**Who and why**
- Small clinics, teaching hospitals and laboratories without a haematologist on site need blood smears read on the spot.
- We sell them, from our laboratory catalogue, a benchtop automated microscope. It scans one stained smear, focuses by itself and classifies the cells on its own computer.

**What it must do**
- Take one slide at a time to ISO 8037: 75–76 × 25–26 × 1 mm.
- Scan at least 40 × 15 mm of the smear and resolve 0.8 µm.
- Run 6 hours away from a mains socket, drawing about 20 W. Its mains adapter gives 19 V.
- Pass results on by wired network or USB.

**Size and mass**
- At most 350 mm wide, 280 mm deep and 300 mm high.
- At most 8 kg, so that one person can carry it between rooms.

**Safety and abuse**
- A hand may lean or pull with 100 N on any cover, the sample area or the control.
- Where moving parts can trap a finger, pressure stays below 50 N/cm² (IEC 61010-1).
- A focusing error must not break a slide.
- One press stops all motion, even if the software hangs.

**Environment**
- Indoors, 10 to 35 °C.
- Slides carry blood and stain. The sample area is wiped with disinfectant, and a 50 ml spill must not reach the electronics.

**Business**
- 150 a year.
- A premium instrument: image quality and a clean appearance come before cost, but tooling must suit this volume.
- We have a general instrument workshop for assembly, machining and sheet work. The usual trade suppliers offer casting, moulding, printing, forming, springs, optics, electronics and finishing.

---

## What the brief fixes

Heights are above the table, and x runs to the rear from the optical axis. Three demands shape the machine: 0.8 µm in a body under 300 mm high, a stage that fingers can reach, and liquid above electronics.

Resolution is 1.22λ/(NA objective + NA condenser). A 40× objective of NA 0.6 with a condenser of NA 0.4 gives 1.22 × 0.55/1.0 = 0.67 µm. Its working distance of 2.7 mm leaves room for a slide holder with lips.

## Layout choices

| Choice | Taken | Alternative | Why it loses |
|---|---|---|---|
| Scanning | Slide moves in X and Y | Optics move | Lamp below and camera above must travel together |
| Tube lens | 80 mm | 180 mm | Adds 100 mm: 360 mm high. Pixels of 0.086 µm instead of 0.19 need five times the pictures |
| Focus | Objective alone moves | Stage rises | A 100 N hand on the deck would load the focus screw |
| Y drive | Motor pushes forward, spring returns | Nut fixed to table | 85 N on 0.12 cm² of slide edge is about 700 N/cm² |

The infinity objective lets tube and camera stand still. They hang on a column behind the sample, under a narrow head. Battery and computer fill the rear shoulders, and the boards lie low at the front.

## Three axes, small loads

All axes use M6 screws. With friction of 0.15, a 1 mm lead is about 25% efficient and a 0.5 mm lead 14%, so neither runs back and no brake is needed.

| Axis | Travel | Worst load | Torque needed | Motor |
|---|---|---|---|---|
| Y | ±15 mm | 6 N spring, 3 N allowed for drag | 9 × 1/(2π × 0.25) = 6 mN m | 100 mN m |
| X | ±35 mm | 9 N nut preload, 3 N drag | about 10 mN m | 100 mN m |
| Focus | 8 mm | 9 N springs and weight | 9 × 0.5/(2π × 0.14) = 5 mN m | 100 mN m |

At full speed the drives still give 45 N on the stage and 60 N on the focus; at rest they reach 85 and 110 N. Sixteen microsteps give 0.31 µm on the stage and 0.08 µm in focus, against a depth of field of 0.55/0.6² = 1.5 µm.

Each screw has a preloaded bearing pair in the same housing as the motor's pilot, bored in line. On X and Y a third bearing floats at the far end. Y runs on two 9 mm ball rails, X on one 12 mm rail, and the focus on crossed rollers.

## Keeping force off fingers and glass

The Y nut only pushes the table forward. A tension spring (0.066 N/mm, stretched 59 to 89 mm) draws it back with 4 to 6 N. Near the rear end its 3.9 N must still beat the drag of rails and flat cables, which is to be tested. If a finger is caught at the rear wall, the table stays and the nut runs on alone in its channel.

The focus works likewise. The carriage's arm rests on the nut's flange, held by about 2 N of weight and two springs. If the objective meets something, the nut goes on down without it, by up to 9 mm. A stop screw normally keeps the objective 2.4 mm above the slide.

## Holding a slide by its edges

The slide goes in from the right, under two lips. A leaf spring presses it into a 45° dovetail, the fixed edge. The leaf is about 30 mm long and 1 mm wide, some 2.7 N/mm: 1.4 N on a 25 mm slide and 4 N on a 26 mm one.

A 100 N hand on the holder's front bar, about 2.5 × 6.5 mm over a 57 mm window, gives 100 × 57/4/17.6 = 81 MPa. The alloy yields at about 276 MPa.

## Liquid above the boards

The deck has a 2 mm rim at rear and sides, so a spill leaves over the front edge. It falls into a tray above the boards and drains through two 5.5 mm spouts and hoses below the instrument. A clear film closes the deck's light opening.

## Materials and processes at 150 a year

| Pieces | Material | Process | What it asks of the shape |
|---|---|---|---|
| Top shell, head cover | ABS V0 | Moulded, painted | 3 mm walls, 0.5° draft; the shell's rear opening widens downward, so it needs no slide |
| Chin, spill tray, drip tray, button stand | PA12 | Powder printed | No tool; tray and spouts in one |
| Lower skirt | ABS | Vacuum formed | 2 mm sheet, sides leaning 20° |
| Base, column, Y table, deck, drive blocks, focus parts, holder | 6061 | Milled | Bearing seats and pilots bored together |
| Lens tube, nosepiece, lamp barrel | 6061, black | Turned | Thread reliefs |
| Lead screws | 304 | Rolled, turned | Blank at pitch diameter |
| Stage nuts; focus nut | Acetal; bronze | Turned or milled | Room for tapping |
| Battery tray and strap, carrier | 5052 | Laser cut, bent | Inside radius of one thickness |
| Rear panel | 5052 | Laser cut | Flat |
| Slide finger | 301 | Laser cut, ground | Springs in its own plane |

A formed top shell would need every boss and rib bonded in. The mould makes them in one piece, but its cost falls on few shells.

## Bought parts and wiring

Motors, rails, bearings, optics, camera, computer and battery are bought. The pack holds 14.4 V × 10.5 Ah = 151 Wh. The X motor and switch are wired with flat cables in rolling loops of about 10 mm radius. Battery leads stay on the plate under the stage and rise behind it.

The button stands on the base and only looks through the shell, so no lead ties the shell down. Pressing it trips a latch that disables the motor drivers without software.

## Order of assembly and service

1. Fit lamp, dowels, clips and Y rails to the base.
2. Add the Y table. Build the Y and X drives aside and lower each onto its dowels. Tighten the nut blocks last, where the screw puts them.
3. Add boards, deck and holder, then the finished column and head.
4. Fit computer and battery, plug in all leads at the boards, and slide the tray over the boards from the front.
5. Fit button and skirt, then lower the shell.

For service, six M4 screws from below free the shell.

## Check against the brief

| Target | Verdict |
|---|---|
| 350 × 280 × 300 mm | Met: about 312 × 253 × 260 |
| 8 kg | Met by estimate as drawn, 7.2 kg; the hood and catch tray described below may together add 0.8 kg at most; to be weighed with them |
| ISO 8037 slides | Met: up to 26.5 mm wide; the right end is open for 76 mm of length, and the slot under the rear lip is 1.5 mm high |
| 40 × 15 mm scan | Met: 48 × 19, limited by the deck's light opening |
| 0.8 µm | 0.67 µm calculated; to be tested |
| 6 h at 20 W, 19 V adapter | 151/20 = 7.5 h from new cells, 6 h at 80% capacity; to be tested |
| Network, USB | Met at the rear panel |
| 100 N hand | Holder's front bar met by calculation, 81 MPa. Deck estimated to sag 1 mm of 1.5 free; deck, strip, covers, button and the rest of the holder's load path to be tested |
| 50 N/cm² | Rear: 5.9 N/0.12 cm² = 49 calculated, with almost no margin; to be tested. **Front: missed**. **X: missed** where a finger is pressed against the objective on less than 1.7 cm², since its motor pushes both ways with up to 85 N |
| Slide survives focus error | About 5 N on the glass; to be tested |
| One-press stop | By the latch; to be tested |
| 50 ml spill, disinfectant | To be tested |
| 10–35 °C | To be tested; the 5 V converter is estimated at 117 °C of its 125 in 45 °C inside air |
| Cost | Not costed; the shell's mould is the main risk. Whether tooling suits 150 a year isn't shown: the moulds for shell and head cover must be quoted and set against forming before release |

The front miss comes from the travel and stays open. At its foremost the deck stops about 18 mm from the recess's front wall, and there the motor pushes. A thicker finger lying in the gap could feel up to 85 N on 0.36 cm², or 236 N/cm². It can lift out, since the deck stands only 4.5 mm above the strip. Before release, a clear hood that closes the recess up to the head must cure this, the X miss and the thin margin at the rear alike, with a switch that cuts the motor drivers without software as soon as the hood is lifted. The model that follows still lacks this hood, which adds a movement to every slide change and has to bear the 100 N hand too. The head overhangs the recess by 52 mm, so it has to be worked out how the hood opens past head and objective, what carries it, and where its switch sits.

The drains also end in the open, so a spill, which can carry blood, finishes on the bench. This stays open: a removable catch tray under shortened hoses must be added before release, and isn't in the model yet.

design.py (build123d, millimetres) builds the pieces and their assembly, and ends with product, the parts list, where each made piece names the folder of its shop programs. Its other words: bodies: what moves as one, the first standing still; joins: how the copies of a body hold; joints: a tree, each at 0 in the pose drawn; stops: copies that meet at the end of a range; couples: gears, screws, belts and cables; springs: their two ends; cables: drawn only; order: each copy with the way it comes from, and how far; show: about six seconds of the product at work; yearly: how many are made in a year; spec: the ratings, loads, sizes and flows of such a product; drives: what moves each axis; tools: tool points with their payload. Part 1 of 4:

FILE: design.py
"""The origin lies on the table under the optical axis; +x points to the rear, +y to the left.
Stage Y (along x) carries the deck and stage X (along y), which carries the slide. Focus Z carries the objective."""

import math
from functools import cache

from build123d import *


UP, DOWN, REARWARD, FORWARD, LEFT, RIGHT = (0, 0, 1), (0, 0, -1), (1, 0, 0), (-1, 0, 0), (0, 1, 0), (0, -1, 0)
CUT = Mode.SUBTRACT


def grid(xs, ys):
    return [(x, y) for x in xs for y in ys]


def both(value, about=0):
    return about - value, about + value


# Metric threads and fits
PITCH = {2: 0.4, 2.5: 0.45, 3: 0.5, 4: 0.7, 5: 0.8, 6: 1}
CLEAR = {2: 2.4, 2.5: 2.9, 3: 3.4, 4: 4.5, 5: 5.5}
HEAD = {2: (3.8, 2), 2.5: (4.5, 2.5), 3: (5.5, 3), 4: (7, 4), 5: (8.5, 5)}  # ISO 4762
KEY = {2: 1.5, 2.5: 2, 3: 2.5, 4: 3, 5: 4}
COUNTERBORE = {3: 6, 4: 8}
PRESS, SLIP = -0.02, 0.02  # reamers under and over a dowel's size
LEAD_IN = 0.3
SHEET = 1.52

# Top shell
FRONT, REAR, WIDTH, CORNER, EDGE = -126, 124, 310, 15, 1.5
HEM_Z, RIM_Z, SHOULDER_Z = 4, 86, 134
RAMP_X, RAMP_R = (-24, 31), (20, 25)
RECESS_X, RECESS_HALF, RECESS_R, LIP_Z = (-95, 20), 113, 10, 81.5
SLOT_HALF, SLOT_Z, SLOT_R = 86, 90, 3
SCOOP_Z, SCOOP_R, SCOOP_SLOPE, SCOOP_SIDE_R = 113.5, 520, 6, 12
BUTTON_AT, BUTTON_D = (FRONT + 18, 18 - WIDTH / 2), 24
WALL, SEAM = 3, 0.5
DRAFT = 0.5  # the walls of shell and head lean in, about the level of the scoop's floor
BOSS_WALL = 2
LOW_POST_L, HIGH_POST_L = 50, 95
SHELL_POSTS = {LOW_POST_L: [*grid((-116,), both(45)), *grid((-38,), both(145))], HIGH_POST_L: grid((76,), both(145))}

# Head
HEAD_X, HEAD_HALF, HEAD_R, CHIN_Z = (-32, 112), 32, 13, 134
HEAD_TOP, HEAD_SLOPE, BLEND = 259.5, 12, 4
HEAD_DISH, DISH_BORDER = 1, (4.5, 10.5)  # from the head's sides to the dish's rim, and to its floor
NECK_X = RECESS_X[1] + HEAD_R
EAR_Z, EAR_HALF, HEAD_EARS = 108, 8, grid((52, 90), both(40))
CHIN_FLOOR, CHIN_SCREWS, CHEEK_Y, CHEEK_T, CHEEK_TOP = 2.5, grid(both(14), (130.5,)), 22.5, 3, 162

# Base
FOOT_D, FOOT_H, FEET = 20, 16, grid((-78, 85), both(115))
BASE_X, BASE_HALF, BASE_R, BASE_T = (-122, 120.5), 151, 11, 8
BASE_Z = FOOT_H + BASE_T
POST_FEET, POST_TOPS = sum(SHELL_POSTS.values(), []), [(x, y, BASE_Z + length) for length, spots in SHELL_POSTS.items() for x, y in spots]
PILOT_RIB_D, PILOT_RIB_Z, PILOT_PLAY = 3, (8, 20), 0.3  # ribs in the shell centre it on the plate's edge; they run out to a point below
PILOT_OFFSET = PILOT_RIB_D / 2 + PILOT_PLAY
PILOT_RIBS = [*grid((-70, 100), both(BASE_HALF + PILOT_OFFSET)), *grid((BASE_X[0] - PILOT_OFFSET,), both(65)), (BASE_X[1] + PILOT_OFFSET, -10)]
AIR_X, AIR_Y = (80, 107), (-100, -47)
SKIRT_T, SKIRT_Z, SKIRT_FLANGE, SKIRT_DRAFT = 2, 5, 14, 20
SKIRT_SCREWS, HEAD_PASS = grid(both(95), both(144)), 8.5  # the shell's screws pass the skirt and bear on the plate
INTAKE_D, INTAKE = 5, grid(range(-56, 57, 8), range(-96, -47, 8))

# The button stands on the base and looks through the shell, so that no lead is tied to the shell
BUTTON_THREAD, BUTTON_FLAT, BUTTON_PLAY, BUTTON_NUT_H = 22, 10.5, 0.2, 3  # 22 mm panel button, with a flat on its thread
STAND_R, STAND_Z, STAND_COLLAR_D, STAND_GAP = 14, (79, 82), 24.4, 0.6
STAND_POSTS, STAND_POST_L, STAND_PAD_D, STAND_SUNK = [(-117, -117), (-87, -146)], 50, 9, 3.5  # the pads leave room for a socket of 34 across

# Ball rails: width, height, length, hole pitch, counterbore; block width, length, top, gap under it, hole pattern
RAIL_9 = dict(w=9, h=6.5, length=75, pitch=20, sunk=3.5, block_w=20, block_l=40, top=10, gap=2, holes=(15, 16), thread=3)
RAIL_12 = dict(w=12, h=8, length=120, pitch=25, sunk=4.5, block_w=27, block_l=45, top=13, gap=3, holes=(20, 20), thread=3.5)
SEAT_DEPTH, SEAT_PLAY, SEAT_R, SEAT_LEAD_IN = 1.5, 0.04, 3.5, 0.5

# Screw drives, each in its own frame: z along the screw from the motor's face, y away from the mounting face
AXIS_H, FOOT_T, HOUSING_L, MOTOR_WALL, PILOT_D = 22, 6, 38, 5, 22
MOTOR_28 = dict(side=28, length=45, square=23, screw=2.5)  # NEMA 11
MOTOR_35 = dict(side=35, length=28, square=26, screw=3)  # NEMA 14
SHAFT_D, SHAFT_END, FLAT, MOTOR_THREAD_L = 5, 10.5, 0.4, 3.5
COUPLING_D, COUPLING_Z, GRUB_Z = 13, (3, 19), (7, 15.5)  # its set screws bear on flats and go in with thread locker
TAIL_D, TAIL_Z, LOCK_THREAD_END = 3, (11.5, 19.5), 26
SLEEVE_D, SLEEVE_L, LOCK_NUT_H = 5.5, 4, 3.2  # the nut, with thread locker, draws sleeve and inner rings solid against the screw's collar
JOURNAL_D, BEARING_D, BEARING_W, PAIR_Z = 4, 9, 4, 28.5  # 684; a matched pair has its preload ground in, so the nut's force passes by the balls
SEAT_Z = (PAIR_Z, PAIR_Z + 2 * BEARING_W)
RETAINER_T, NIP = 0.91, 0.1  # the outer rings stand proud of their seat by the nip; the retainer springs over it with 550 N
SHOULDER_HOLE, POST_HALF, POST_TOP, RETAINER_SCREWS = 7, 8, 10.5, both(7.2)
HOUSING_SCREWS, HOUSING_DOWELS = grid(both(11), (12, 33)), grid(both(10.5), (22,))
SCREW_D, COLLAR_D, RELIEF_D, RELIEF_L = 6, 5.3, 4.6, 2
SCREW_BLANK = {1: 5.3, 0.5: 5.7}  # by lead: the thread is rolled up from a rod at its pitch diameter
STAGE_LEAD, FOCUS_LEAD = 1, 0.5  # ISO 261 M6 and M6 x 0.5, greased; lead angles of 3.4 and 1.6 degrees, so both lock themselves
NUT_BORE, NUT_PLAY, FLANGE_D, FLANGE_T, FLANGE_FLAT, FLANGE_HOLES = 10, 0.06, 24, 3, 11, both(8)
NUT_L, FOCUS_NUT_L, NUT_BLOCK_L, NUT_BLOCK_HALF, NUT_BLOCK_TOP, FOLLOWER_GAP = 12, 11.5, 44, 14, 7.5, 0.5
NUT_SPRING_D, NUT_SPRING_WIRE, NUT_SPRING_COILS, NUT_SPRING_FREE = 9.4, 0.8, 7, 30
NUT_SPRING_L = NUT_BLOCK_L - 2 * NUT_L + FOLLOWER_GAP
BUFFER_D, BUFFER_T, BUFFER_GIVE, OVERTRAVEL = 11, 3, 0.5, 1
SHOULDER_L = FLANGE_T + 2 * FOLLOWER_GAP
END_WALL, END_L, END_SHOULDER, END_BEARING_Z = 9, 16.5, 2, 3
END_SCREWS, END_DOWELS = grid(both(10), (13,)), grid(both(10), (4.5,))
SWITCH_HOLES, SWITCH_Z = both(9.5), 4.5
FLAG_T, FLAG_FOOT, FLAG_HALF, FLAG_H, FLAG_ROOT, FLAG_TIP, FLAG_HOLES = 0.76, 12, 6, 5.5, 2.5, 27, grid((-9,), both(3))


def nut_station(stroke):
    """Where the middle of a stage's nut block stands on its screw at mid-stroke."""
    return HOUSING_L + BUFFER_T + OVERTRAVEL + stroke + FLANGE_T + NUT_BLOCK_L / 2


def end_station(stroke):
    """Where the face of a stage's end block stands."""
    return 2 * nut_station(stroke) - HOUSING_L + FOLLOWER_GAP


# Stage Y and stage X
Y_STROKE, X_STROKE = 15, 35  # each way
Y_RAIL_X, Y_RAIL_Y, Y_SCREW_Y, X_RAIL_X = 7, both(66), -98, 40
TABLE_T, TABLE_SUNK, TABLE_Z = 7, 3.8, BASE_Z - SEAT_DEPTH + RAIL_9["top"]
TABLE_TOP = TABLE_Z + TABLE_T
X_BLOCK_TOP = TABLE_TOP - SEAT_DEPTH + RAIL_12["top"]
TABLE_OUTLINE = [(-15, -139), (-3, -139), (-3, -125), (29, -125), (29, -81.5), (54, -81.5), (54, 104), (24, 104), (24, 125), (8, 125), (8, 143), (-15, 143),
                 (-15, 12), (26.5, 12), (26.5, -12), (-15, -12)]
DATUM_PINS = grid(both(13, Y_RAIL_X), (Y_RAIL_Y[1] + RAIL_9["block_w"] / 2 + 3 / 2,))  # they lie against the left block's datum face, and set X square to Y
DECK_POST_X, DECK_POST_L = (-11, 19), 37
DECK_POSTS, MIDDLE_POSTS = grid(DECK_POST_X, both(120.5)), grid(DECK_POST_X[:1], both(30))  # the deck is screwed to four, and bears on two more beside the lamp
WIRE_GROOVE_X, WIRE_GROOVE_HALF = (28, 32), 63
ARM_X, ARM_L, ARM_SCREW_X, ARM_PIN_X, ARM_Y = (2, 14), 8, 5.5, 11, both(18)
CARRIAGE_REBATE = (2, 2.5)  # wide and deep; it passes under the lamp barrel's head

# Stage Y is never pushed toward the recess's wall: a spring draws it after its nut, with 6 N at the front and 4 N at the rear.
# If a finger is in the way the table stays, and the nut goes on alone in its channel. The stage parks at the front.
Y_NUT_SIDE, Y_NUT_L, Y_NUT_THREAD_L, Y_NUT_BORE, Y_NUT_R = 11, 42, 15, 6.6, 2
Y_NUT_START = NUT_BLOCK_L / 2 + FOLLOWER_GAP + FLANGE_T - Y_NUT_L  # from the block's middle; the nut's tail meets the rear buffer
Y_CHANNEL_PLAY, Y_CHANNEL_R, BUFFER_ROOM = (0.1, 0.3), 1.7, 12  # the play beside the nut, and over it
Y_BUFFER_FACE = -NUT_BLOCK_L / 2 - FLANGE_T
Y_SPRING_X, Y_SPRING_Y, Y_SPRING_Z, ANCHOR_POST_L = (-9, 107), -134, TABLE_TOP + 5, 16
Y_SPRING_D, Y_SPRING_WIRE, Y_SPRING_COILS, Y_SPRING_FREE, SPRING_POST_D = 6, 0.5, 58, 40, 2.4
Y_SPRING_L = Y_SPRING_X[1] - Y_SPRING_X[0] - SPRING_POST_D

# Deck, strip and slide holder
DECK_X, DECK_HALF, DECK_T, LIGHT_SLOT = (-62, 41), 125, 3, (28, 9)
DECK_Z = TABLE_TOP + DECK_POST_L + DECK_T
DECK_RIM_W, DECK_RIM_H, DECK_RIM_R = 1.2, 2, 6.5  # a rim round rear and sides leaves spills one way off: over the front edge
DRIP_X, DRIP_HALF, DRIP_DEPTH = (DECK_X[0] + 2, DECK_X[0] + 6), DECK_HALF - 2, 1  # a groove under that edge sheds them over the spill tray
RIM_PASS_X, RIM_PASS_DEPTH = (DECK_X[1] - 3, DECK_X[1] + 1), 1.5  # the holder's tail steps over the rim
SHIELD_T, SHIELD_HALF = 0.25, 90
DECK_WINDOW = (31, 14)  # clear film over the light slot keeps drops and chips off the condenser
STRIP_X, STRIP_HALF, STRIP_T, STRIP_Z = (-99, -45.5), 121, 3, 75
SPILL_X, SPILL_HALF, SPILL_R, SPILL_Z, SPILL_WALL = (-107, -37), 128, 12, 62, 1.5
DRAIN_X, DRAIN_Y, SPILL_FALL = (-100, -44), -119, (0.5, 7)  # the gutters fall to their drains from the right end and from the left
DRAINS, SPOUT_BORE, SPOUT_D, SPOUT_L, BARB_D, BARB_L = grid(DRAIN_X, (DRAIN_Y,)), 5.5, 8.2, 8, (7.8, 9), 3
HOSE_BORE, HOSE_D, HOSE_L, HOSE_PASS = 8, 11, 57, (11.5, 13)  # the hoses pass plate and skirt, and end in the open under the instrument
SADDLE_Z = STRIP_Z - STRIP_T - SPILL_WALL  # where the spill tray lies on the carrier
CARRIER_X, CARRIER_LEG, CARRIER_HALF, CARRIER_SCREWS = (-88, -56), 125.5, 139, grid((-83, -61), both(134))
RIB_X, RIB_H, RIB_HALF = (CARRIER_X[0] - 2.5 * SHEET, CARRIER_X[1] + 2.5 * SHEET), 9, 117
SLIDE_W, SLIDE_L, SLIDE_T, SLIDE_MOST = 25, 75, 1, 26.5  # ISO 8037
HOLDER_X, HOLDER_HALF, HOLDER_Z, HOLDER_T = (-15, 28), 41, 81.5, 6.5
NEST_X, NEST_DEPTH, NOTCH_X, NOTCH_Y = (-SLIDE_W / 2, SLIDE_MOST - SLIDE_W / 2), 2.5, (-6, 8), -31
HOLDER_TOP = HOLDER_Z + HOLDER_T
SPECIMEN_Z = HOLDER_TOP - NEST_DEPTH + SLIDE_T
LIP_X, LIP_T, LIP_END = both(11.5), 1, (30, -19)  # a lip over each long edge leads the slide in; the rear one ends before the finger
DATUM_ANGLE = 45  # the front lip is a dovetail, which bears on the slide's upper edge and wedges it down
DATUM_FOOT = NEST_X[0] - SLIDE_T * math.tan(math.radians(DATUM_ANGLE))
MOUTH_Y, MOUTH_FLARE, MOUTH_L, MOUTH_LEAD_IN = -26, (0.8, 1.6), 6.5, 0.8  # the walls end here, so that the slide's tail stands free for a pinch
PINCH_HALF, PINCH_DEPTH, APRON_SLOPE = 12, 5, 30  # room for the fingertips beside the tail, and a ramp up to the floor
WINDOW_X, WINDOW_Y, WINDOW_R, WINDOW_RELIEF = (-10.9, 11.5), (-22, 33), 3.5, 3  # passes the cone of light over a scan of 48 x 20
FINGER_POCKET_X, FINGER_ROOT_X, FINGER_ROOT_Y, FINGER_ROOT_W = 25.5, 20.5, (19, 36.5), 6
FINGER_T, FINGER_TIP_R, FINGER_TIP_Y, FINGER_BITE = 1.52, 1.5, -10, 0.5
FINGER_W, FINGER_BLEND, FINGER_ROOT_R = (1.1, 0.9), 1.5, 0.8  # the leaf bends with every slide: it tapers toward the nose, and blends into its root without a notch
FINGER_BEVEL, FINGER_SINK_D = 30, 4.5  # the nose overhangs, so that it too presses the slide down; ISO 10642 M2
FINGER_LEAN = math.tan(math.radians(FINGER_BEVEL))
FINGER_TIP = (SLIDE_W / 2 - FINGER_BITE - (FINGER_T - SLIDE_T) * FINGER_LEAN + FINGER_TIP_R, FINGER_TIP_Y)
FINGER_RAMP, FINGER_NOSE = 20, 6  # the lead-in on which the widest slide pushes the finger aside
FINGER_SCREWS, FINGER_PINS = [(FINGER_ROOT_X, sum(FINGER_ROOT_Y) / 2)], grid((FINGER_ROOT_X,), (FINGER_ROOT_Y[0] + 3, FINGER_ROOT_Y[1] - 3))

# Lamp
LAMP_BASE_D, LAMP_BASE_H, LAMP_SCREW_R, CENTRING_Z, CENTRING_START, LAMP_BORE = 38, 7, 14.5, 3.5, 10, 20.5
BARREL_D, BARREL_H, BARREL_STEP, CONDENSER_Z, DIFFUSER_Z = 19, 51, 48.5, 45, 26  # the diffuser lies in the condenser's focal plane: NA 0.4
BARREL_WAIST = (15.5, 7.5, 44)  # with stage Y at its solid front stop, 1 stays free to a barrel that is centred fully rearward
CENTRING_GROOVE, LAMP_ROOM, LIGHT_BORE, WIRE_DEPTH = (17.5, *both(1.75, CENTRING_Z)), (15, 6), 11, 2.5  # diameters, then heights
LED_D, LED_SEAT = 12, (12.2, 0.5)
LENS_D, RING_THREAD, RING_PITCH, RING_L, RING_BORE = 15, 16, 0.5, 3, 13
RING_THREAD_L, RING_RUN_OUT = 3.8, 4.8

# Column and focus slide
COLUMN_X, COLUMN_HALF, ARM_Z = (74, 106), 19, (96, 126)
COLUMN_SCREWS, COLUMN_DOWELS = grid((80, 97), both(12)), grid((80, 97), (0,))
BODY_X, BODY_HALF, BODY_TOP, CHANNEL_X, CHANNEL_HALF, PRELOAD_GAP = (25.5, 39.5), 26, 210, 31.5, 19, 0.3
BODY_SCREWS, BODY_DOWELS = grid(both(10), (103, 119)), grid(both(10), (111,))
WAY_L, WAY_W, WAY_H, WAY_Y, WAY_HOLES, WAY_HOLE_Y = 45, 5.5, 6, 13, (-15, 0, 15), 3.5  # VR2-45
FOCUS_RANGE = (-0.3, 7.7)  # at its stop the objective clears the holder's lips by 0.9 and a slide by 2.4
MOVING_WAY_Z = 165.5
FIXED_WAY_Z = MOVING_WAY_Z + sum(FOCUS_RANGE) / 2
NOSE_Z, NOSE_R, CARRIAGE_X, CARRIAGE_TOP = (139, 146), 16, (18, 25), MOVING_WAY_Z + WAY_L / 2
NUT_ARM_Z, NUT_ARM_X, NUT_ARM_NECK, NUT_ARM_SCREWS = (142, 153), (41.5, 74), 6.5, grid(both(3.3), (149.5,))
NUT_FLOAT, LIFT_OFF = 0.5, 9  # the arm only lies on the nut's flange: if the objective meets anything, the nut goes on down alone
FOCUS_SCREW_X, FOCUS_SCREW_END = BODY_X[1] + AXIS_H, 66
FOCUS_MOTOR_Z = NUT_ARM_Z[1] + FOCUS_RANGE[1] + OVERTRAVEL + BUFFER_T + HOUSING_L
STOP_X, FOCUS_FLAG_X, FOCUS_SWITCH_Z = 47, FOCUS_SCREW_X, 117
SPRING_X, SPRING_Y, SPRING_Z = 44.5, 22.5, (118, sum(NUT_ARM_Z) / 2)  # springs and weight hold the arm on the nut with 5 to 9 N, the most that the objective can press
FOCUS_SPRING_D, FOCUS_SPRING_WIRE, FOCUS_SPRING_COILS, FOCUS_SPRING_FREE = 5, 0.5, 26, 23
FOCUS_SPRING_L = SPRING_Z[1] - SPRING_Z[0] - SPRING_POST_D
CLAMP_H, CLAMP_R, CLAMP_LUG, CLAMP_SLIT, CLAMP_EAR_T, CLAMP_PINCH_X = 13, 17, (-25, 7), 1.5, 7, -20
CLAMP_SCREWS, CLAMP_DOWELS = grid(both(22.5), (9.5,)), grid(both(22.5), (3.5,))

# Optics
PARFOCAL, WORKING_DISTANCE, FRONT_LENS_D, FRONT_LENS_T = 45, 2.7, 6, 1.5
RMS_D, RMS_PITCH, RMS_L = 20.32, 25.4 / 36, 6  # RMS objective thread
C_MOUNT_D, C_MOUNT_PITCH, C_MOUNT_FLANGE, C_MOUNT_L = 25.4, 25.4 / 32, 17.526, 4  # C-mount
OBJECTIVE_Z = SPECIMEN_Z + PARFOCAL
NOSEPIECE_D, NOSEPIECE_THREAD, NOSEPIECE_PITCH, NOSEPIECE_BORE = 28, 25, 0.75, 21
TUBE_D, TUBE_Z, TUBE_FOCAL, TUBE_LENS_T, TUBE_BORE = 24, 146, 80, 4.5, (19, 20)
THREAD_RELIEF = (1.2, 1.5)  # off the diameter, and wide
CAMERA_SIDE, CAMERA_L = 29, 30  # from its flange to its back
CAMERA_Z = round(TUBE_Z + RING_L + 1 + TUBE_FOCAL - C_MOUNT_FLANGE, 1)

# Electrics
BOARD_SIZE, BOARD_R, BOARD_T, BOARD_POST_L, BOARD_HOLE_D, BOARD_HOLES = (64, 98), 2, 1.6, 6, 3.2, grid(both(28), both(45))
BOARD_AT = {"Power board": (-77, -31), "Motion board": (-77, 71)}
BOARD_Z = BASE_Z + BOARD_POST_L
SOCKETS = {  # reference: JST series, ways, the middle of the pin row on its board, and whether the row runs across (y) or along (x)
    "Power board": {"J1": ("VH", 2, 26, -34, "y"), "J2": ("VH", 3, 26, 33, "y"), "J3": ("VH", 4, 26, -21, "y"),
                    "J4": ("XH", 2, 12, 44, "x"), "J5": ("XH", 6, -8, 44, "x"), "J6": ("XH", 4, -16, -44, "x")},
    "Motion board": {"J1": ("XH", 2, 12, -44, "x"), "J2": ("XH", 6, -8, -44, "x"), "J3": ("XH", 5, -27, -30, "y"),
                     "J4": ("XH", 4, 27, -25, "y"), "J5": ("XH", 4, 27, 0, "y"), "J6": ("XH", 4, 27, 25, "y"),
                     "J7": ("XH", 3, -27, 14, "y"), "J8": ("XH", 3, -27, 27, "y"), "J9": ("XH", 3, -14, 44, "x"), "J10": ("XH", 2, 0, 44, "x")},
}
SOCKET_SIZE = {"XH": (2.5, 4.9, 5.75, 9.8), "VH": (3.96, 3.9, 8.5, 16.5)}  # pitch, length past the pins, width, height with the plug
COMPUTER_AT, COMPUTER_SIZE, COMPUTER_POST_L, COMPUTER_HOLES = (95.5, -73.5), (50, 87), 16, grid(both(21.5), both(40))
COMPUTER_Z = BASE_Z + COMPUTER_POST_L
PORTS = [(21.5, 16, 13.5, 21), (-0.5, 14.5, 7, 14), (-20.5, 15, 5.5, 11)]  # RJ45, USB-A, HDMI: y, width, height, depth
PORT_OUT, THERMAL_PAD_T, THERMAL_GAP = 2.5, 1, 0.8
SINK_X, SINK_Z, SINK_L, SINK_BASE, FIN_H, FIN_T, FIN_PITCH, FINS = -4.5, 8.5, 36, 4, 16, 1.6, 7, 9
SINK_SCREWS = grid(both(13), both(3.5 * FIN_PITCH))
PANEL_Y, PANEL_TOP, PANEL_T, PANEL_SCREWS = (-136, -24), 100, 3.04, (-126, -98, -70, -42)
JACK_AT, FAN_AT, FAN_SIDE, FAN_T, FAN_HOLES = (-127, 36), (COMPUTER_AT[1], 72), 40, 10, grid(both(16), both(16))
BATTERY_AT, BATTERY_SIZE, CELL, CELL_PITCH = (95.5, 84), (40, 117, 72), (18.6, 65.3), 19.2  # the largest 18650 cell
PACK_PLUG_X, PACK_PLUG_Y, PACK_PLUG_H = (-2.5, 10.5), (-34, -24), 8.5  # the pack's own keyed plug lies open on its top, and faces the column
TRAY_FRONT, TRAY_H, TRAY_LIP, STRAP_SCREW_Y = -34.5, 91, 14, both(12)
TRAY_SCREWS, STRAP_SCREWS = grid((-29.5,), both(44)), grid((-29.5,), STRAP_SCREW_Y)
STRAP_W, PAD_T, PAD_SQUEEZE = 40, 3, 0.9
STRAP_EAR_Z, STRAP_EAR_HOLE, CLINCH_HOLE = TRAY_H - 6, 4, 4.2  # the ear's holes let the strap be pressed down on its pad
CLIPS = [(10, -36), (45, -36), (10, 33), (33, 33), (65, 16.5), (-10, 132)]
BUTTON_CLIP, TABLE_CLIP, RISER_CLIPS = (-109.5, -106), (-1, 132), grid((sum(COLUMN_X) / 2,), (55, 88))

Y_DRIVE = Location(Plane((Y_RAIL_X - nut_station(Y_STROKE), Y_SCREW_Y, BASE_Z + AXIS_H), x_dir=LEFT, z_dir=REARWARD))
X_DRIVE = Location(Plane((X_RAIL_X, nut_station(X_STROKE), TABLE_TOP + AXIS_H), x_dir=REARWARD, z_dir=RIGHT))
Z_DRIVE = Location(Plane((FOCUS_SCREW_X, 0, FOCUS_MOTOR_Z), x_dir=LEFT, z_dir=DOWN))
Y_NUT, X_NUT = Y_DRIVE * Pos(0, 0, nut_station(Y_STROKE)), X_DRIVE * Pos(0, 0, nut_station(X_STROKE))
Y_END, X_END = Y_DRIVE * Pos(0, 0, end_station(Y_STROKE)), X_DRIVE * Pos(0, 0, end_station(X_STROKE))


# ---------------------------------------------------------------- features

def at(point, way=UP):
    """A place whose z points along way."""
    return Location(Plane(point, z_dir=way))


def on(z, spots, about=(0, 0)):
    """Points on a level face."""
    return [(about[0] + x, about[1] + y, z) for x, y in spots]


def across(x, spots):
    """Points (y, z) on a face across x."""
    return [(x, y, z) for y, z in spots]


def along(y, spots):
    """Points (x, z) on a face across y."""
    return [(x, y, z) for x, z in spots]


def under(frame, spots):
    """Where the points (x, z) of a drive's frame meet its mounting face."""
    return [tuple((frame * Pos(x, -AXIS_H, z)).position) for x, z in spots]


def lowered(points, by):
    return [(x, y, z - by) for x, y, z in points]


def polar(radius, count, start=0):
    return [(radius * math.cos(a := math.radians(start + 360 * k / count)), radius * math.sin(a)) for k in range(count)]


def rail_holes(rail):
    count = int(rail["length"] // rail["pitch"]) + 1
    return [(k - (count - 1) / 2) * rail["pitch"] for k in range(count)]


def block(x, y, z, mode=Mode.ADD):
    with Locations((sum(x) / 2, sum(y) / 2, sum(z) / 2)):
        Box(x[1] - x[0], y[1] - y[0], z[1] - z[0], mode=mode)


def slab(x, y, z, radius, mode=Mode.ADD, plane=Plane.XY):
    """A block with round corners about the plane's normal."""
    with BuildSketch(plane.offset(z[0])) as outline:
        with Locations((sum(x) / 2, sum(y) / 2)):
            RectangleRounded(x[1] - x[0], y[1] - y[0], radius)
    return extrude(outline.sketch, amount=z[1] - z[0], dir=plane.z_dir, mode=mode)


def rail_seat(x, y):
    """A pocket in the face z = 0, with a lead-in round its edge."""
    slab(x, y, (-SEAT_DEPTH, 0), SEAT_R, CUT)
    with BuildSketch() as mouth:
        with Locations((sum(x) / 2, sum(y) / 2)):
            RectangleRounded(x[1] - x[0] + 2 * SEAT_LEAD_IN, y[1] - y[0] + 2 * SEAT_LEAD_IN, SEAT_R + SEAT_LEAD_IN)
    extrude(mouth.sketch, amount=SEAT_LEAD_IN, dir=DOWN, taper=45, mode=CUT)


def drafted(x, y, z, radius, mode=Mode.ADD, angle=DRAFT):
    """A slab that narrows upward for the mould."""
    with BuildPart() as part:
        slab(x, y, z, radius) if radius else block(x, y, z)
        draft(part.faces().sort_by(Axis.Z)[1:-1], Plane.XY.offset(SCOOP_Z), angle)
    add(part.part, mode=mode)


def notch(span, height, radius, plane):
    """An opening with round upper corners that widens downward for the mould."""
    flare = (height[1] - height[0]) * math.tan(math.radians(DRAFT))
    with BuildSketch(plane) as outline:
        Polygon((span[0] - flare, height[0]), (span[1] + flare, height[0]), (span[1], height[1]), (span[0], height[1]), align=None)
        fillet(outline.vertices().group_by(Axis.Y)[-1], radius)
    return outline.sketch


def boss(points, way, d, height, mode=Mode.ADD):
    with Locations(*[at(p, way) for p in points]):
        Cylinder(d / 2, height, align=(Align.CENTER, Align.CENTER, Align.MIN), mode=mode)


def bore(points, way, *steps, lead_in=0):
    """Holes in a face that looks along way; each step is a diameter and its depth."""
    top = (Align.CENTER, Align.CENTER, Align.MAX)
    with Locations(*[at(p, way) for p in points]):
        for d, depth in steps:
            Cylinder(d / 2, depth, align=top, mode=CUT)
        if lead_in:
            Cone(steps[0][0] / 2, steps[0][0] / 2 + lead_in, lead_in, align=top, mode=CUT)


def blind_tap(points, way, d, depth):
    """A thread whose core hole goes three pitches deeper."""
    bore(points, way, (d, depth), (d - PITCH[d], depth + 3 * PITCH[d]))


def dowel_holes(points, way, d, fit, depth):
    bore(points, way, (d + fit, depth), lead_in=LEAD_IN)


def turned(profile, mode=Mode.ADD):
    """The outline (diameter, z) revolved about z."""
    with BuildSketch(Plane.XZ) as section:
        Polygon(*[(d / 2, z) for d, z in profile], align=None)
    revolve(section.sketch, Axis.Z, mode=mode)


def hexagon(flats, z, mode=Mode.ADD):
    with BuildSketch(Plane.XY.offset(z[0])) as outline:
        RegularPolygon(flats / 2, 6, major_radius=False)
    extrude(outline.sketch, amount=z[1] - z[0], mode=mode)


def folded(plane, path, thickness, width):
    """Sheet bent along the path of its middle, with an inside radius of one thickness."""
    with BuildSketch(plane.offset(width[0])) as section:
        with BuildLine():
            FilletPolyline(*path, radius=1.5 * thickness)
            offset(amount=thickness / 2, side=Side.BOTH, kind=Kind.INTERSECTION)
        make_face()
        for end, before in ((path[0], path[1]), (path[-1], path[-2])):
            with Locations(Vector(end) + (Vector(end) - Vector(before)).normalized() * thickness):
                Rectangle(2 * thickness, 2 * thickness, mode=CUT)
    extrude(section.sketch, amount=width[1] - width[0], dir=plane.z_dir)


def ring(outside, inside, length):
    with BuildPart() as part:
        turned([(inside, 0), (outside, 0), (outside, length), (inside, length)])
    return part.part


# ---------------------------------------------------------------- covers

def hull(inset):
    """The body's outer form, or the room inside it: a low front, a ramp and high shoulders."""
    slide = inset * math.tan(math.atan2(SHOULDER_Z - RIM_Z, RAMP_X[1] - RAMP_X[0]) / 2)
    foot, crest = (RAMP_X[0] + slide, RIM_Z - inset), (RAMP_X[1] + slide, SHOULDER_Z - inset)
    with BuildPart() as part:
        with BuildSketch(Plane.XZ) as side:
            Polygon((FRONT - 5, HEM_Z - inset), (REAR + 5, HEM_Z - inset), (REAR + 5, crest[1]), crest, foot, (FRONT - 5, foot[1]), align=None)
            fillet(side.vertices().sort_by_distance(foot)[0], RAMP_R[0] + inset)
            fillet(side.vertices().sort_by_distance(crest)[0], RAMP_R[1] - inset)
        extrude(amount=WIDTH, both=True)
        drafted((FRONT + inset, REAR - inset), both(WIDTH / 2 - inset), (0, 200), CORNER - inset, Mode.INTERSECT)
        rim = [e for e in part.edges() if e.bounding_box().min.Z > foot[1] - 1]
        fillet([e for e in rim if abs(e.center().Y) > 1 or not FRONT + CORNER < e.center().X < REAR - CORNER], EDGE - inset / 6)
    return part.part


def scoop(grow):
    """The trough that rises from the recess's rear wall to the rear edge."""
    slope = math.radians(SCOOP_SLOPE)
    x, z = RECESS_X[1] - SCOOP_R * math.sin(slope), SCOOP_Z + SCOOP_R * math.cos(slope)
    with BuildPart() as part:
        with BuildSketch(Plane.YZ.offset(x)) as section:
            half, floor, flare = RECESS_HALF - 0.5 + grow, z - SCOOP_R - grow, 60 * math.tan(math.radians(2 * DRAFT))
            Polygon((-half, floor), (half, floor), (half + flare, floor + 60), (-half - flare, floor + 60), align=None)
            fillet(section.vertices().group_by(Axis.Y)[0], SCOOP_SIDE_R + grow)
        revolve(axis=Axis((x, 0, z), RIGHT), revolution_arc=22)
    return part.part


@cache
def neck_blend():
    """The cove in which the neck meets the scoop."""
    with BuildPart() as part:
        block((0, REAR + 10), both(60), (SCOOP_Z - 10, SHOULDER_Z + 20))
        add(scoop(0), mode=CUT)
        slab((RECESS_X[1] - 1, HEAD_X[1] + 1), both(HEAD_HALF + 1), (SCOOP_Z - 5, SHOULDER_Z + 20), HEAD_R + 1)
        fillet([e for e in part.edges() if (b := e.bounding_box()).max.Y < HEAD_HALF + 2 and b.min.Y > -HEAD_HALF - 2 and b.max.Z < SHOULDER_Z + 5], BLEND)
        add(scoop(1 - BLEND), mode=CUT)
        add(scoop(1), mode=Mode.INTERSECT)
        slab((RECESS_X[1] - 7, HEAD_X[1] + 7), both(HEAD_HALF + 7), (0, 200), HEAD_R + 7, Mode.INTERSECT)
    return part.part


@cache
def skin():
    """The whole body as one solid, from which shell and chin are cut."""
    with BuildPart() as part:
        add(hull(0))
        add(scoop(0), mode=CUT)
        add(neck_blend())
        drafted(RECESS_X, both(RECESS_HALF), (LIP_Z, 200), RECESS_R, CUT, -DRAFT)
    return part.part


def panel_opening():
    return notch((PANEL_Y[0] - 0.5, PANEL_Y[1] + 0.5), (0, PANEL_TOP + 0.5), 3.5, Plane.YZ.offset(REAR - WALL - 1))


def make_top_shell():
    wall_x = RECESS_X[1]
    with BuildPart() as bosses:  # they hang from the roof and are cored up to it
        for points, insert_d in ((POST_TOPS, 5), (on(EAR_Z, HEAD_EARS), 4)):
            with Locations(*points):
                Cone(insert_d / 2 + BOSS_WALL, insert_d / 2 + BOSS_WALL + 0.3, 30, align=(Align.CENTER, Align.CENTER, Align.MIN))
                Cone(insert_d / 2, insert_d / 2 - 0.3, 30, align=(Align.CENTER, Align.CENTER, Align.MIN), mode=CUT)
            bore(points, DOWN, (insert_d, 2 * insert_d - 1.5))
    with BuildPart() as rib:
        tip, full = PILOT_RIB_Z
        turned([(0, tip), (PILOT_RIB_D, full), (PILOT_RIB_D + 2 * (SHOULDER_Z - full) * math.tan(math.radians(DRAFT)), SHOULDER_Z), (0, SHOULDER_Z)])
    with BuildPart() as room:
        add(hull(WALL))
        with Locations(*PILOT_RIBS):
            add(rib.part, mode=CUT)
        add(scoop(WALL), mode=CUT)
        drafted((RECESS_X[0] - WALL, wall_x + WALL), both(RECESS_HALF + WALL), (LIP_Z, 200), RECESS_R + WALL, CUT, -DRAFT)
        add(bosses.part, mode=CUT)
    with BuildPart() as part:
        add(skin())
        add(room.part, mode=CUT)
        extrude(notch(both(SLOT_HALF), (LIP_Z - 10, SLOT_Z), SLOT_R, Plane.YZ.offset(wall_x - 1)), amount=WALL + 2, mode=CUT)
        drafted((0, HEAD_X[1] + SEAM), both(HEAD_HALF + SEAM), (LIP_Z - 1, 200), HEAD_R + SEAM, CUT)
        bore([(*BUTTON_AT, RIM_Z)], UP, (STAND_COLLAR_D + 2 * STAND_GAP, WALL + 1))
        extrude(panel_opening(), amount=WALL + 3, mode=CUT)
    return part.part


def head_form(inset):
    """The head, or the room inside it: its top falls to the rear and is slightly dished within a narrow rim."""
    slope = math.radians(HEAD_SLOPE)
    front = (HEAD_X[0], HEAD_TOP - inset / math.cos(slope))
    rear = (HEAD_X[1], front[1] - (HEAD_X[1] - HEAD_X[0]) * math.tan(slope))
    with BuildPart() as part:
        with BuildSketch(Plane.XZ):
            Polygon(front, (HEAD_X[0] - 5, front[1]), (HEAD_X[0] - 5, 0), (HEAD_X[1] + 5, 0), (HEAD_X[1] + 5, rear[1]), rear, align=None)
        extrude(amount=2 * HEAD_HALF, both=True)
        drafted((HEAD_X[0] + inset, HEAD_X[1] - inset), both(HEAD_HALF - inset), (EAR_Z - WALL - inset, 300), HEAD_R - inset, Mode.INTERSECT)
        fillet(part.faces().sort_by(Axis.Z)[-1].edges(), EDGE - inset / 6)
        top = Plane(Pos(sum(HEAD_X) / 2, 0, (front[1] + rear[1]) / 2) * Rot(0, HEAD_SLOPE, 0))
        for depth, border in zip((0, HEAD_DISH), DISH_BORDER):
            with BuildSketch(top.offset(-depth)):
                RectangleRounded(math.dist(front, rear) - 2 * (border + inset / 2), 2 * (HEAD_HALF - border - inset / 2), HEAD_R - border / 2 - inset)
        loft(ruled=True, mode=CUT)
    return part.part


def make_head_cover():
    with BuildPart() as part:
        add(head_form(0))
        for x, y in HEAD_EARS:
            slab(both(EAR_HALF, x), both(7, y - math.copysign(2.5, y)), (EAR_Z - WALL, EAR_Z), 1.5)
        add(head_form(WALL), mode=CUT)
        drafted((HEAD_X[0] - 5, NECK_X + SEAM), both(HEAD_HALF + 5), (0, CHIN_Z), 1, CUT)
        bore(on(EAR_Z, HEAD_EARS), UP, (CLEAR[3], WALL))
    return part.part


def make_chin():
    """The head's underside and the front of its neck."""
    wall_x, inset = RECESS_X[1], WALL + 0.5
    with BuildPart() as part:
        add(skin())
        drafted((wall_x, HEAD_X[1]), both(HEAD_HALF), (SCOOP_Z - 5, CHIN_Z - SEAM), HEAD_R)
        drafted((0, NECK_X), both(HEAD_HALF), (SLOT_Z, CHIN_Z), 0, Mode.INTERSECT)
        block((wall_x + WALL, NECK_X + 1), both(HEAD_HALF + 1), (SLOT_Z, SCOOP_Z - WALL), CUT)
        slab((wall_x + WALL, 2 * NECK_X), both(BODY_HALF + 0.5), (SLOT_Z, CHIN_Z), 3, CUT)
        slab((HEAD_X[0] + inset, 0), both(HEAD_HALF - inset), (CHIN_Z, CHIN_Z + CHIN_FLOOR), HEAD_R - inset)
        block((HEAD_X[0] + HEAD_R, wall_x + WALL), both(HEAD_HALF - inset), (CHIN_Z, CHIN_Z + CHIN_FLOOR))
        block((wall_x + 0.5, wall_x + WALL), both(HEAD_HALF - HEAD_R), (CHIN_Z - 1, CHIN_Z))
        with BuildSketch(*[Plane.XZ.offset(y) for y in both(CHEEK_Y)]):  # two cheeks bear on the focus body and carry a hand under the head
            Polygon((HEAD_X[0] + HEAD_R, CHIN_Z), (BODY_X[0], CHIN_Z), (BODY_X[0], CHEEK_TOP), (wall_x, CHEEK_TOP), (HEAD_X[0] + HEAD_R, CHIN_Z + 2 * CHIN_FLOOR), align=None)
        extrude(amount=CHEEK_T / 2, both=True)
        boss(across(CHANNEL_X, CHIN_SCREWS), FORWARD, 8, CHANNEL_X - wall_x - 1)
        bore(across(CHANNEL_X, CHIN_SCREWS), REARWARD, (4, 8))
        bore([(0, 0, CHIN_Z)], DOWN, (NOSEPIECE_D + 3, CHIN_FLOOR))
    return part.part


def skirt_form(grow):
    """The room in the lower skirt, or with grow its outside: a shallow pan with leaning sides."""
    def outline(z):
        inset = SKIRT_FLANGE + 2 + (FOOT_H - z) * math.tan(math.radians(SKIRT_DRAFT)) - grow / math.cos(math.radians(SKIRT_DRAFT))
        with BuildSketch(Plane.XY.offset(z)) as sketch:
            with Locations((sum(BASE_X) / 2, 0)):
                RectangleRounded(BASE_X[1] - BASE_X[0] - 2 * inset, 2 * (BASE_HALF - inset), 30 - inset)
        return sketch.sketch
    floor, flange = SKIRT_Z + SKIRT_T - grow, FOOT_H - grow
    with BuildPart() as part:
        loft([outline(floor), outline(flange)], ruled=True)
        block(both(140), both(170), (flange, FOOT_H + 10))
        fillet(part.faces().sort_by(Axis.Z)[0].edges(), 3 + grow)
        fillet([e for e in part.edges() if abs(e.center().Z - flange) < 0.01 and abs(e.center().X) < 139 and abs(e.center().Y) < 169], 4 - grow)
    return part.part


def make_lower_skirt():
    with BuildPart() as part:
        add(skirt_form(SKIRT_T))
        slab(BASE_X, both(BASE_HALF), (0, FOOT_H), BASE_R, Mode.INTERSECT)
        add(skirt_form(0), mode=CUT)
        bore(on(FOOT_H, POST_FEET), UP, (HEAD_PASS, FOOT_H))
        bore(on(FOOT_H, SKIRT_SCREWS), UP, (CLEAR[3], FOOT_H))
        bore(on(FOOT_H, FEET), UP, (FOOT_D + 3, FOOT_H))
        bore(on(FOOT_H, INTAKE), UP, (INTAKE_D, FOOT_H))
        bore(on(FOOT_H, DRAINS), UP, (HOSE_PASS[1], FOOT_H))
    return part.part


def make_button_stand():  # the button's nut is tightened on the bench, under the open shelf
    posts, foot = [(x - BUTTON_AT[0], y - BUTTON_AT[1]) for x, y in STAND_POSTS], BASE_Z + STAND_POST_L
    with BuildPart() as part:
        with BuildSketch(Plane.XY.offset(STAND_Z[0])):
            Circle(STAND_R)
            with Locations(*posts):
                Circle(STAND_PAD_D / 2)
            make_hull()
        extrude(amount=STAND_Z[1] - STAND_Z[0])
        boss(on(foot, posts), UP, STAND_PAD_D, STAND_Z[0] - foot)
        boss([(0, 0, STAND_Z[1])], UP, STAND_COLLAR_D, RIM_Z - STAND_Z[1])
        chamfer(part.faces().sort_by(Axis.Z)[-1].edges(), LEAD_IN)
        with BuildSketch(Plane.XY.offset(STAND_Z[0])):
            Circle((BUTTON_THREAD + BUTTON_PLAY) / 2)
            split(bisect_by=Plane.YZ.offset(BUTTON_FLAT + BUTTON_PLAY / 2), keep=Keep.BOTTOM)
        extrude(amount=RIM_Z - STAND_Z[0], mode=CUT)
        bore(on(STAND_Z[1], posts), UP, (COUNTERBORE[3], STAND_SUNK), (CLEAR[3], STAND_Z[1] - foot))
    return part.part


def make_deck():
    with BuildPart() as part:
        slab(DECK_X, both(DECK_HALF), (0, DECK_T + DECK_RIM_H), 3)
        slab((DECK_X[0] - 2 * DECK_RIM_R, DECK_X[1] - DECK_RIM_W), both(DECK_HALF - DECK_RIM_W), (DECK_T, DECK_T + DECK_RIM_H), DECK_RIM_R, CUT)
        slab(DRIP_X, both(DRIP_HALF), (0, DRIP_DEPTH), 1.9, CUT)
        with BuildSketch():
            SlotOverall(*LIGHT_SLOT)  # under the holder
        extrude(amount=DECK_T, mode=CUT)
        bore(on(DECK_T, DECK_POSTS), UP, (CLEAR[3], DECK_T))
    return part.part


def make_slot_shield():
    with BuildPart() as part:
        slab((RECESS_X[1] - 0.5, DECK_X[1] - DECK_RIM_W - 0.3), both(SHIELD_HALF), (0, SHIELD_T), 1)
    return part.part


def make_deck_window():
    with BuildPart() as part:
        slab(both(DECK_WINDOW[0] / 2), both(DECK_WINDOW[1] / 2), (0, SHIELD_T), 6)
    return part.part


def make_black_strip():
    with BuildPart() as part:
        slab(STRIP_X, both(STRIP_HALF), (0, STRIP_T), 3)
    return part.part


def under_gutters(level):
    """What lies below a floor that falls to the drains at this level."""
    right, left = both(SPILL_HALF)
    with BuildPart() as part:
        with BuildSketch(Plane.YZ.offset(SPILL_X[0])):
            Polygon((right, BASE_Z), (left, BASE_Z), (left, level + SPILL_FALL[1]), (DRAIN_Y, level), (right, level + SPILL_FALL[0]), align=None)
        extrude(amount=SPILL_X[1] - SPILL_X[0])
    return part.part


def make_spill_tray():  # roofs the boards; a gutter under each long edge of the strip drains what runs off deck and strip, and is flushed the same way
    wall, saddle = SPILL_WALL, (RIB_X[0] - SHEET / 2 - 0.3, RIB_X[1] + SHEET / 2 + 0.3)
    with BuildPart() as room:
        slab((SPILL_X[0] + wall, SPILL_X[1] - wall), both(SPILL_HALF - wall), (SPILL_Z + wall, STRIP_Z), SPILL_R - wall)
        block((saddle[0] - wall, saddle[1] + wall), both(SPILL_HALF), (SPILL_Z, SADDLE_Z + wall), CUT)
        add(under_gutters(SPILL_Z + wall), mode=CUT)
    with BuildPart() as spout:
        turned([(0, 0), (BARB_D[0], 0), (BARB_D[1], BARB_L), (SPOUT_D, BARB_L), (SPOUT_D, SPOUT_L + wall / 2), (0, SPOUT_L + wall / 2)])
    with BuildPart() as part:
        slab(SPILL_X, both(SPILL_HALF), (SPILL_Z, STRIP_Z), SPILL_R)
        block(saddle, both(SPILL_HALF), (SPILL_Z, SADDLE_Z), CUT)
        add(under_gutters(SPILL_Z), mode=CUT)
        with Locations(*on(SPILL_Z - SPOUT_L, DRAINS)):
            add(spout.part)
        add(room.part, mode=CUT)
        bore(on(SPILL_Z + 2 * wall, DRAINS), UP, (SPOUT_BORE, SPOUT_L + 2 * wall))
    return part.part


CARRIER_TOP = SADDLE_Z - BASE_Z - SHEET / 2
CARRIER_PATH = [(-CARRIER_HALF, SHEET / 2), (-CARRIER_LEG, SHEET / 2), (-CARRIER_LEG, CARRIER_TOP), (CARRIER_LEG, CARRIER_TOP), (CARRIER_LEG, SHEET / 2), (CARRIER_HALF, SHEET / 2)]
RIB_Z = CARRIER_TOP + SHEET / 2 - RIB_H
RIB_PATH = [(RIB_X[0], RIB_Z), (RIB_X[0], CARRIER_TOP), (RIB_X[1], CARRIER_TOP), (RIB_X[1], RIB_Z)]


def make_strip_carrier():  # bridges the boards; its edges are bent down to carry a hand
    with BuildPart() as part:
        folded(Plane.YZ, CARRIER_PATH, SHEET, CARRIER_X)
        folded(Plane.XZ, RIB_PATH, SHEET, both(RIB_HALF))
        bore(on(SHEET, CARRIER_SCREWS), UP, (CLEAR[3], SHEET))
    return part.part


# ---------------------------------------------------------------- base and stage

Y_RAIL_SCREWS = [(Y_RAIL_X + s, y) for y in Y_RAIL_Y for s in rail_holes(RAIL_9)]
Y_BLOCK_SCREWS = [(x, y) for mid in Y_RAIL_Y for x, y in grid(both(RAIL_9["holes"][1] / 2, Y_RAIL_X), both(RAIL_9["holes"][0] / 2, mid))]
Y_SEATS = [(both(RAIL_9["length"] / 2 + 4, Y_RAIL_X), both((RAIL_9["w"] + SEAT_PLAY) / 2, y)) for y in Y_RAIL_Y]
X_SEAT = both((RAIL_12["w"] + SEAT_PLAY) / 2, X_RAIL_X), both(RAIL_12["length"] / 2 + 3.5)
X_RAIL_SCREWS = grid((X_RAIL_X,), rail_holes(RAIL_12))
NUT_BLOCK_SCREWS = grid(both(RAIL_12["holes"][0] / 2), both(RAIL_12["holes"][1] / 2))
LAMP_SCREWS = polar(LAMP_SCREW_R, 3, 90)
Y_NUT_H, X_NUT_H = BASE_Z + AXIS_H - TABLE_TOP, TABLE_TOP + AXIS_H - X_BLOCK_TOP

Y_NUT_GRIP, X_NUT_GRIP = 10.5, 13


def make_base_plate():
    with BuildPart() as part:
        slab(BASE_X, both(BASE_HALF), (-BASE_T, 0), BASE_R)
        for seat in Y_SEATS:
            rail_seat(*seat)
        bore([(0, 0, 0)], UP, LED_SEAT)
        slab((-LAMP_BASE_D / 2 - 9, -3), both(2), (-WIRE_DEPTH, 0), 1.9, CUT)  # the lamp's lead
        slab(AIR_X, AIR_Y, (-BASE_T, 0), 7, CUT)
        tapped = [*Y_RAIL_SCREWS, *LAMP_SCREWS, *CARRIER_SCREWS, *SKIRT_SCREWS, *STAND_POSTS, (Y_SPRING_X[1], Y_SPRING_Y),
                  *[p[:2] for p in under(Y_DRIVE, HOUSING_SCREWS) + under(Y_END, END_SCREWS)]]
        bore(on(0, tapped) + on(0, COMPUTER_HOLES, COMPUTER_AT) + on(0, TRAY_SCREWS + STRAP_SCREWS, BATTERY_AT), UP, (3, BASE_T))
        bore([p for middle in BOARD_AT.values() for p in on(0, BOARD_HOLES, middle)], UP, (3, BASE_T))
        bore(on(0, FEET), UP, (4, BASE_T))
        bore(on(0, POST_FEET), UP, (CLEAR[4], BASE_T))
        bore(on(0, COLUMN_SCREWS), UP, (CLEAR[5], BASE_T))
        bore(on(0, DRAINS), UP, (HOSE_PASS[0], BASE_T))
        dowel_holes(lowered(under(Y_DRIVE, HOUSING_DOWELS) + under(Y_END, END_DOWELS), BASE_Z), UP, 3, PRESS, BASE_T)
        dowel_holes(on(0, COLUMN_DOWELS), UP, 4, PRESS, BASE_T)
        blind_tap(across(BASE_X[1], grid(PANEL_SCREWS, (-BASE_T / 2,))), REARWARD, 3, 7.5)
    return part.part


def make_y_table():
    with BuildPart() as part:
        with BuildSketch() as outline:
            Polygon(*TABLE_OUTLINE, align=None)
            fillet(outline.vertices(), 5)
        extrude(amount=-TABLE_T)
        rail_seat(*X_SEAT)
        slab(WIRE_GROOVE_X, both(WIRE_GROOVE_HALF), (-SEAT_DEPTH, 0), 1.9, CUT)
        bore(on(0, Y_BLOCK_SCREWS), UP, (COUNTERBORE[3], TABLE_SUNK), (CLEAR[3], TABLE_T))
        bore(on(0, X_RAIL_SCREWS + DECK_POSTS + MIDDLE_POSTS + [(Y_SPRING_X[0], Y_SPRING_Y)]) + on(0, NUT_BLOCK_SCREWS, (Y_RAIL_X, Y_SCREW_Y)), UP, (3, TABLE_T))
        bore(lowered(under(X_DRIVE, HOUSING_SCREWS) + under(X_END, END_SCREWS), TABLE_TOP), UP, (3, TABLE_T))
        dowel_holes(lowered(under(X_DRIVE, HOUSING_DOWELS) + under(X_END, END_DOWELS), TABLE_TOP) + on(0, DATUM_PINS), UP, 3, PRESS, TABLE_T)
    return part.part


def housing(motor):
    """One piece carries the motor's pilot and the fixed bearing pair, so that they are bored in line."""
    half, foot = motor["side"] / 2, FOOT_T - AXIS_H
    with BuildPart() as part:
        block(both(half), (-AXIS_H, foot), (0, HOUSING_L))
        block(both(half), (foot, half), (0, MOTOR_WALL))
        block(both(POST_HALF), (foot, POST_TOP), (SEAT_Z[0] + NIP, HOUSING_L))
        bore([(0, 0, 0)], DOWN, (PILOT_D + 0.02, MOTOR_WALL), lead_in=0.5)
        bore(on(0, grid(both(motor["square"] / 2), both(motor["square"] / 2))), DOWN, (CLEAR[motor["screw"]], MOTOR_WALL))
        bore([(0, 0, SEAT_Z[0] + NIP)], DOWN, (BEARING_D, SEAT_Z[1] - SEAT_Z[0] - NIP), (SHOULDER_HOLE, HOUSING_L), lead_in=LEAD_IN)
        bore(on(HOUSING_L, grid((0,), RETAINER_SCREWS)), UP, (2.5, HOUSING_L - SEAT_Z[0]))
        bore(along(-AXIS_H, HOUSING_SCREWS), RIGHT, (CLEAR[3], FOOT_T))
        dowel_holes(along(-AXIS_H, HOUSING_DOWELS), RIGHT, 3, SLIP, FOOT_T)
    return part.part


def make_stage_housing():
    return housing(MOTOR_28)


def make_focus_housing():
    return housing(MOTOR_35)


def make_end_block():
    with BuildPart() as part:
        block(both(NUT_BLOCK_HALF), (-AXIS_H, NUT_BLOCK_TOP), (0, END_WALL))
        block(both(NUT_BLOCK_HALF), (-AXIS_H, FOOT_T - AXIS_H), (0, END_L))
        bore([(0, 0, END_WALL)], UP, (BEARING_D, END_WALL - END_SHOULDER), (SHOULDER_HOLE, END_WALL), lead_in=LEAD_IN)
        blind_tap(along(NUT_BLOCK_TOP, grid(SWITCH_HOLES, (SWITCH_Z,))), LEFT, 2, 4)
        bore(along(-AXIS_H, END_SCREWS), RIGHT, (CLEAR[3], FOOT_T))
        dowel_holes(along(-AXIS_H, END_DOWELS), RIGHT, 3, SLIP, 6)
    return part.part


def nut_block(height, grip, start=-NUT_BLOCK_L / 2):
    """A block round a stage's screw, with four screws down and a home flag on top."""
    block(both(NUT_BLOCK_HALF), (-height, NUT_BLOCK_TOP), (start, NUT_BLOCK_L / 2))
    bore(along(NUT_BLOCK_TOP, NUT_BLOCK_SCREWS), LEFT, (COUNTERBORE[3], height + NUT_BLOCK_TOP - grip), (CLEAR[3], height + NUT_BLOCK_TOP))
    blind_tap(along(NUT_BLOCK_TOP, FLAG_HOLES), LEFT, 2, 4)


def make_y_nut_block():
    """Its front wall bears on the nut, which the channel behind keeps from turning. Two horns beside the buffer are the solid front stop."""
    horns, (side, over) = Y_BUFFER_FACE - BUFFER_T + BUFFER_GIVE, Y_CHANNEL_PLAY
    with BuildPart() as part:
        nut_block(Y_NUT_H, Y_NUT_GRIP, horns)
        block(both(BUFFER_ROOM / 2), (-Y_NUT_H, NUT_BLOCK_TOP), (horns, Y_BUFFER_FACE), CUT)
        slab(both(Y_NUT_SIDE / 2 + side), (Y_NUT_START, NUT_BLOCK_L), (-Y_NUT_SIDE / 2 - over, Y_NUT_H), Y_CHANNEL_R, CUT, Plane.XZ)
        bore([(0, 0, Y_BUFFER_FACE)], DOWN, (SHOULDER_HOLE, Y_NUT_START - Y_BUFFER_FACE))
    return part.part


def make_y_nut():
    """Its thread is at the front, the end that stays in the channel when it has gone the whole stroke alone; the long tail meets the rear buffer."""
    with BuildPart() as part:
        slab(both(Y_NUT_SIDE / 2), (0, Y_NUT_L), both(Y_NUT_SIDE / 2), Y_NUT_R, plane=Plane.XZ)
        bore([(0, 0, Y_NUT_L)], UP, (Y_NUT_BORE, Y_NUT_L - Y_NUT_THREAD_L), (SCREW_D, Y_NUT_L))
    return part.part


def make_y_spring():
    return ring(Y_SPRING_D, Y_SPRING_D - 2 * Y_SPRING_WIRE, Y_SPRING_L)


def make_x_carriage():
    """One nut is screwed to the end toward the motor; the other rides on two shoulder screws at the far end."""
    top, half, (wide, deep) = HOLDER_Z - TABLE_TOP - AXIS_H, NUT_BLOCK_L / 2, CARRIAGE_REBATE
    with BuildPart() as part:
        nut_block(X_NUT_H, X_NUT_GRIP)
        block((-NUT_BLOCK_HALF, wide - NUT_BLOCK_HALF), (NUT_BLOCK_TOP - deep, NUT_BLOCK_TOP), both(half), CUT)
        bore([(0, 0, half)], UP, (NUT_BORE, half), lead_in=LEAD_IN)
        bore([(0, 0, -half)], DOWN, (NUT_BORE, half), lead_in=LEAD_IN)
        blind_tap(on(-half, grid(FLANGE_HOLES, (0,))), DOWN, 2.5, 5.8)
        blind_tap(on(half, grid(FLANGE_HOLES, (0,))), UP, 2, 5)
        for z in ARM_Y:  # two arms rise behind the deck to the holder
            block(ARM_X, (NUT_BLOCK_TOP, top), both(ARM_L / 2, z))
        blind_tap(along(top, grid((ARM_SCREW_X,), ARM_Y)), LEFT, 3, 6.5)
        dowel_holes(along(top, grid((ARM_PIN_X,), ARM_Y)), LEFT, 2.5, PRESS, 7)
    return part.part


def lead_screw(thread_end, far_journal):
    c = LEAD_IN
    near = [(0, TAIL_Z[0]), (TAIL_D - 0.02 - 2 * c, TAIL_Z[0]), (TAIL_D - 0.02, TAIL_Z[0] + c), (TAIL_D - 0.02, TAIL_Z[1]), (JOURNAL_D, TAIL_Z[1] + 0.5), (JOURNAL_D, SEAT_Z[1]),
            (COLLAR_D, SEAT_Z[1]), (COLLAR_D, HOUSING_L), (RELIEF_D, HOUSING_L), (RELIEF_D, HOUSING_L + RELIEF_L), (SCREW_D, HOUSING_L + RELIEF_L)]
    far = [(SCREW_D, thread_end - 0.5), (SCREW_D - 1, thread_end), (0, thread_end)]
    if far_journal:
        collar = thread_end + RELIEF_L
        seat, end, d = collar + END_BEARING_Z, collar + END_BEARING_Z + BEARING_W + 0.5, JOURNAL_D - SLIP
        far = [(SCREW_D, thread_end), (RELIEF_D, thread_end), (RELIEF_D, seat), (d, seat), (d, end - c), (d - 2 * c, end), (0, end)]
    with BuildPart() as part:
        turned(near + far)
        block(both(2), (TAIL_D / 2 - FLAT, 3), (TAIL_Z[0], COUPLING_Z[1]), CUT)
    return part.part


def make_y_screw():
    return lead_screw(end_station(Y_STROKE) - RELIEF_L, True)


def make_x_screw():
    return lead_screw(end_station(X_STROKE) - RELIEF_L, True)


def make_focus_screw():
    return lead_screw(FOCUS_SCREW_END, False)


def flanged_nut(length, holes):
    d, c = NUT_BORE - NUT_PLAY, LEAD_IN
    with BuildPart() as part:
        turned([(SCREW_D, -FLANGE_T), (FLANGE_D, -FLANGE_T), (FLANGE_D, 0), (d, 0), (d, length - c), (d - 2 * c, length), (SCREW_D, length)])
        block(both(FLANGE_D), both(FLANGE_FLAT / 2), (-FLANGE_T, length), Mode.INTERSECT)
        bore(on(0, grid(FLANGE_HOLES, (0,))), UP, (holes, FLANGE_T))
    return part.part


def make_stage_nut():
    return flanged_nut(NUT_L, 3.1)


def make_focus_nut():
    return flanged_nut(FOCUS_NUT_L, 3 + NUT_FLOAT)


def make_nut_spring():
    return ring(NUT_SPRING_D, NUT_SPRING_D - 2 * NUT_SPRING_WIRE, NUT_SPRING_L)


def make_sleeve():
    return ring(SLEEVE_D, JOURNAL_D + 0.1, SLEEVE_L)
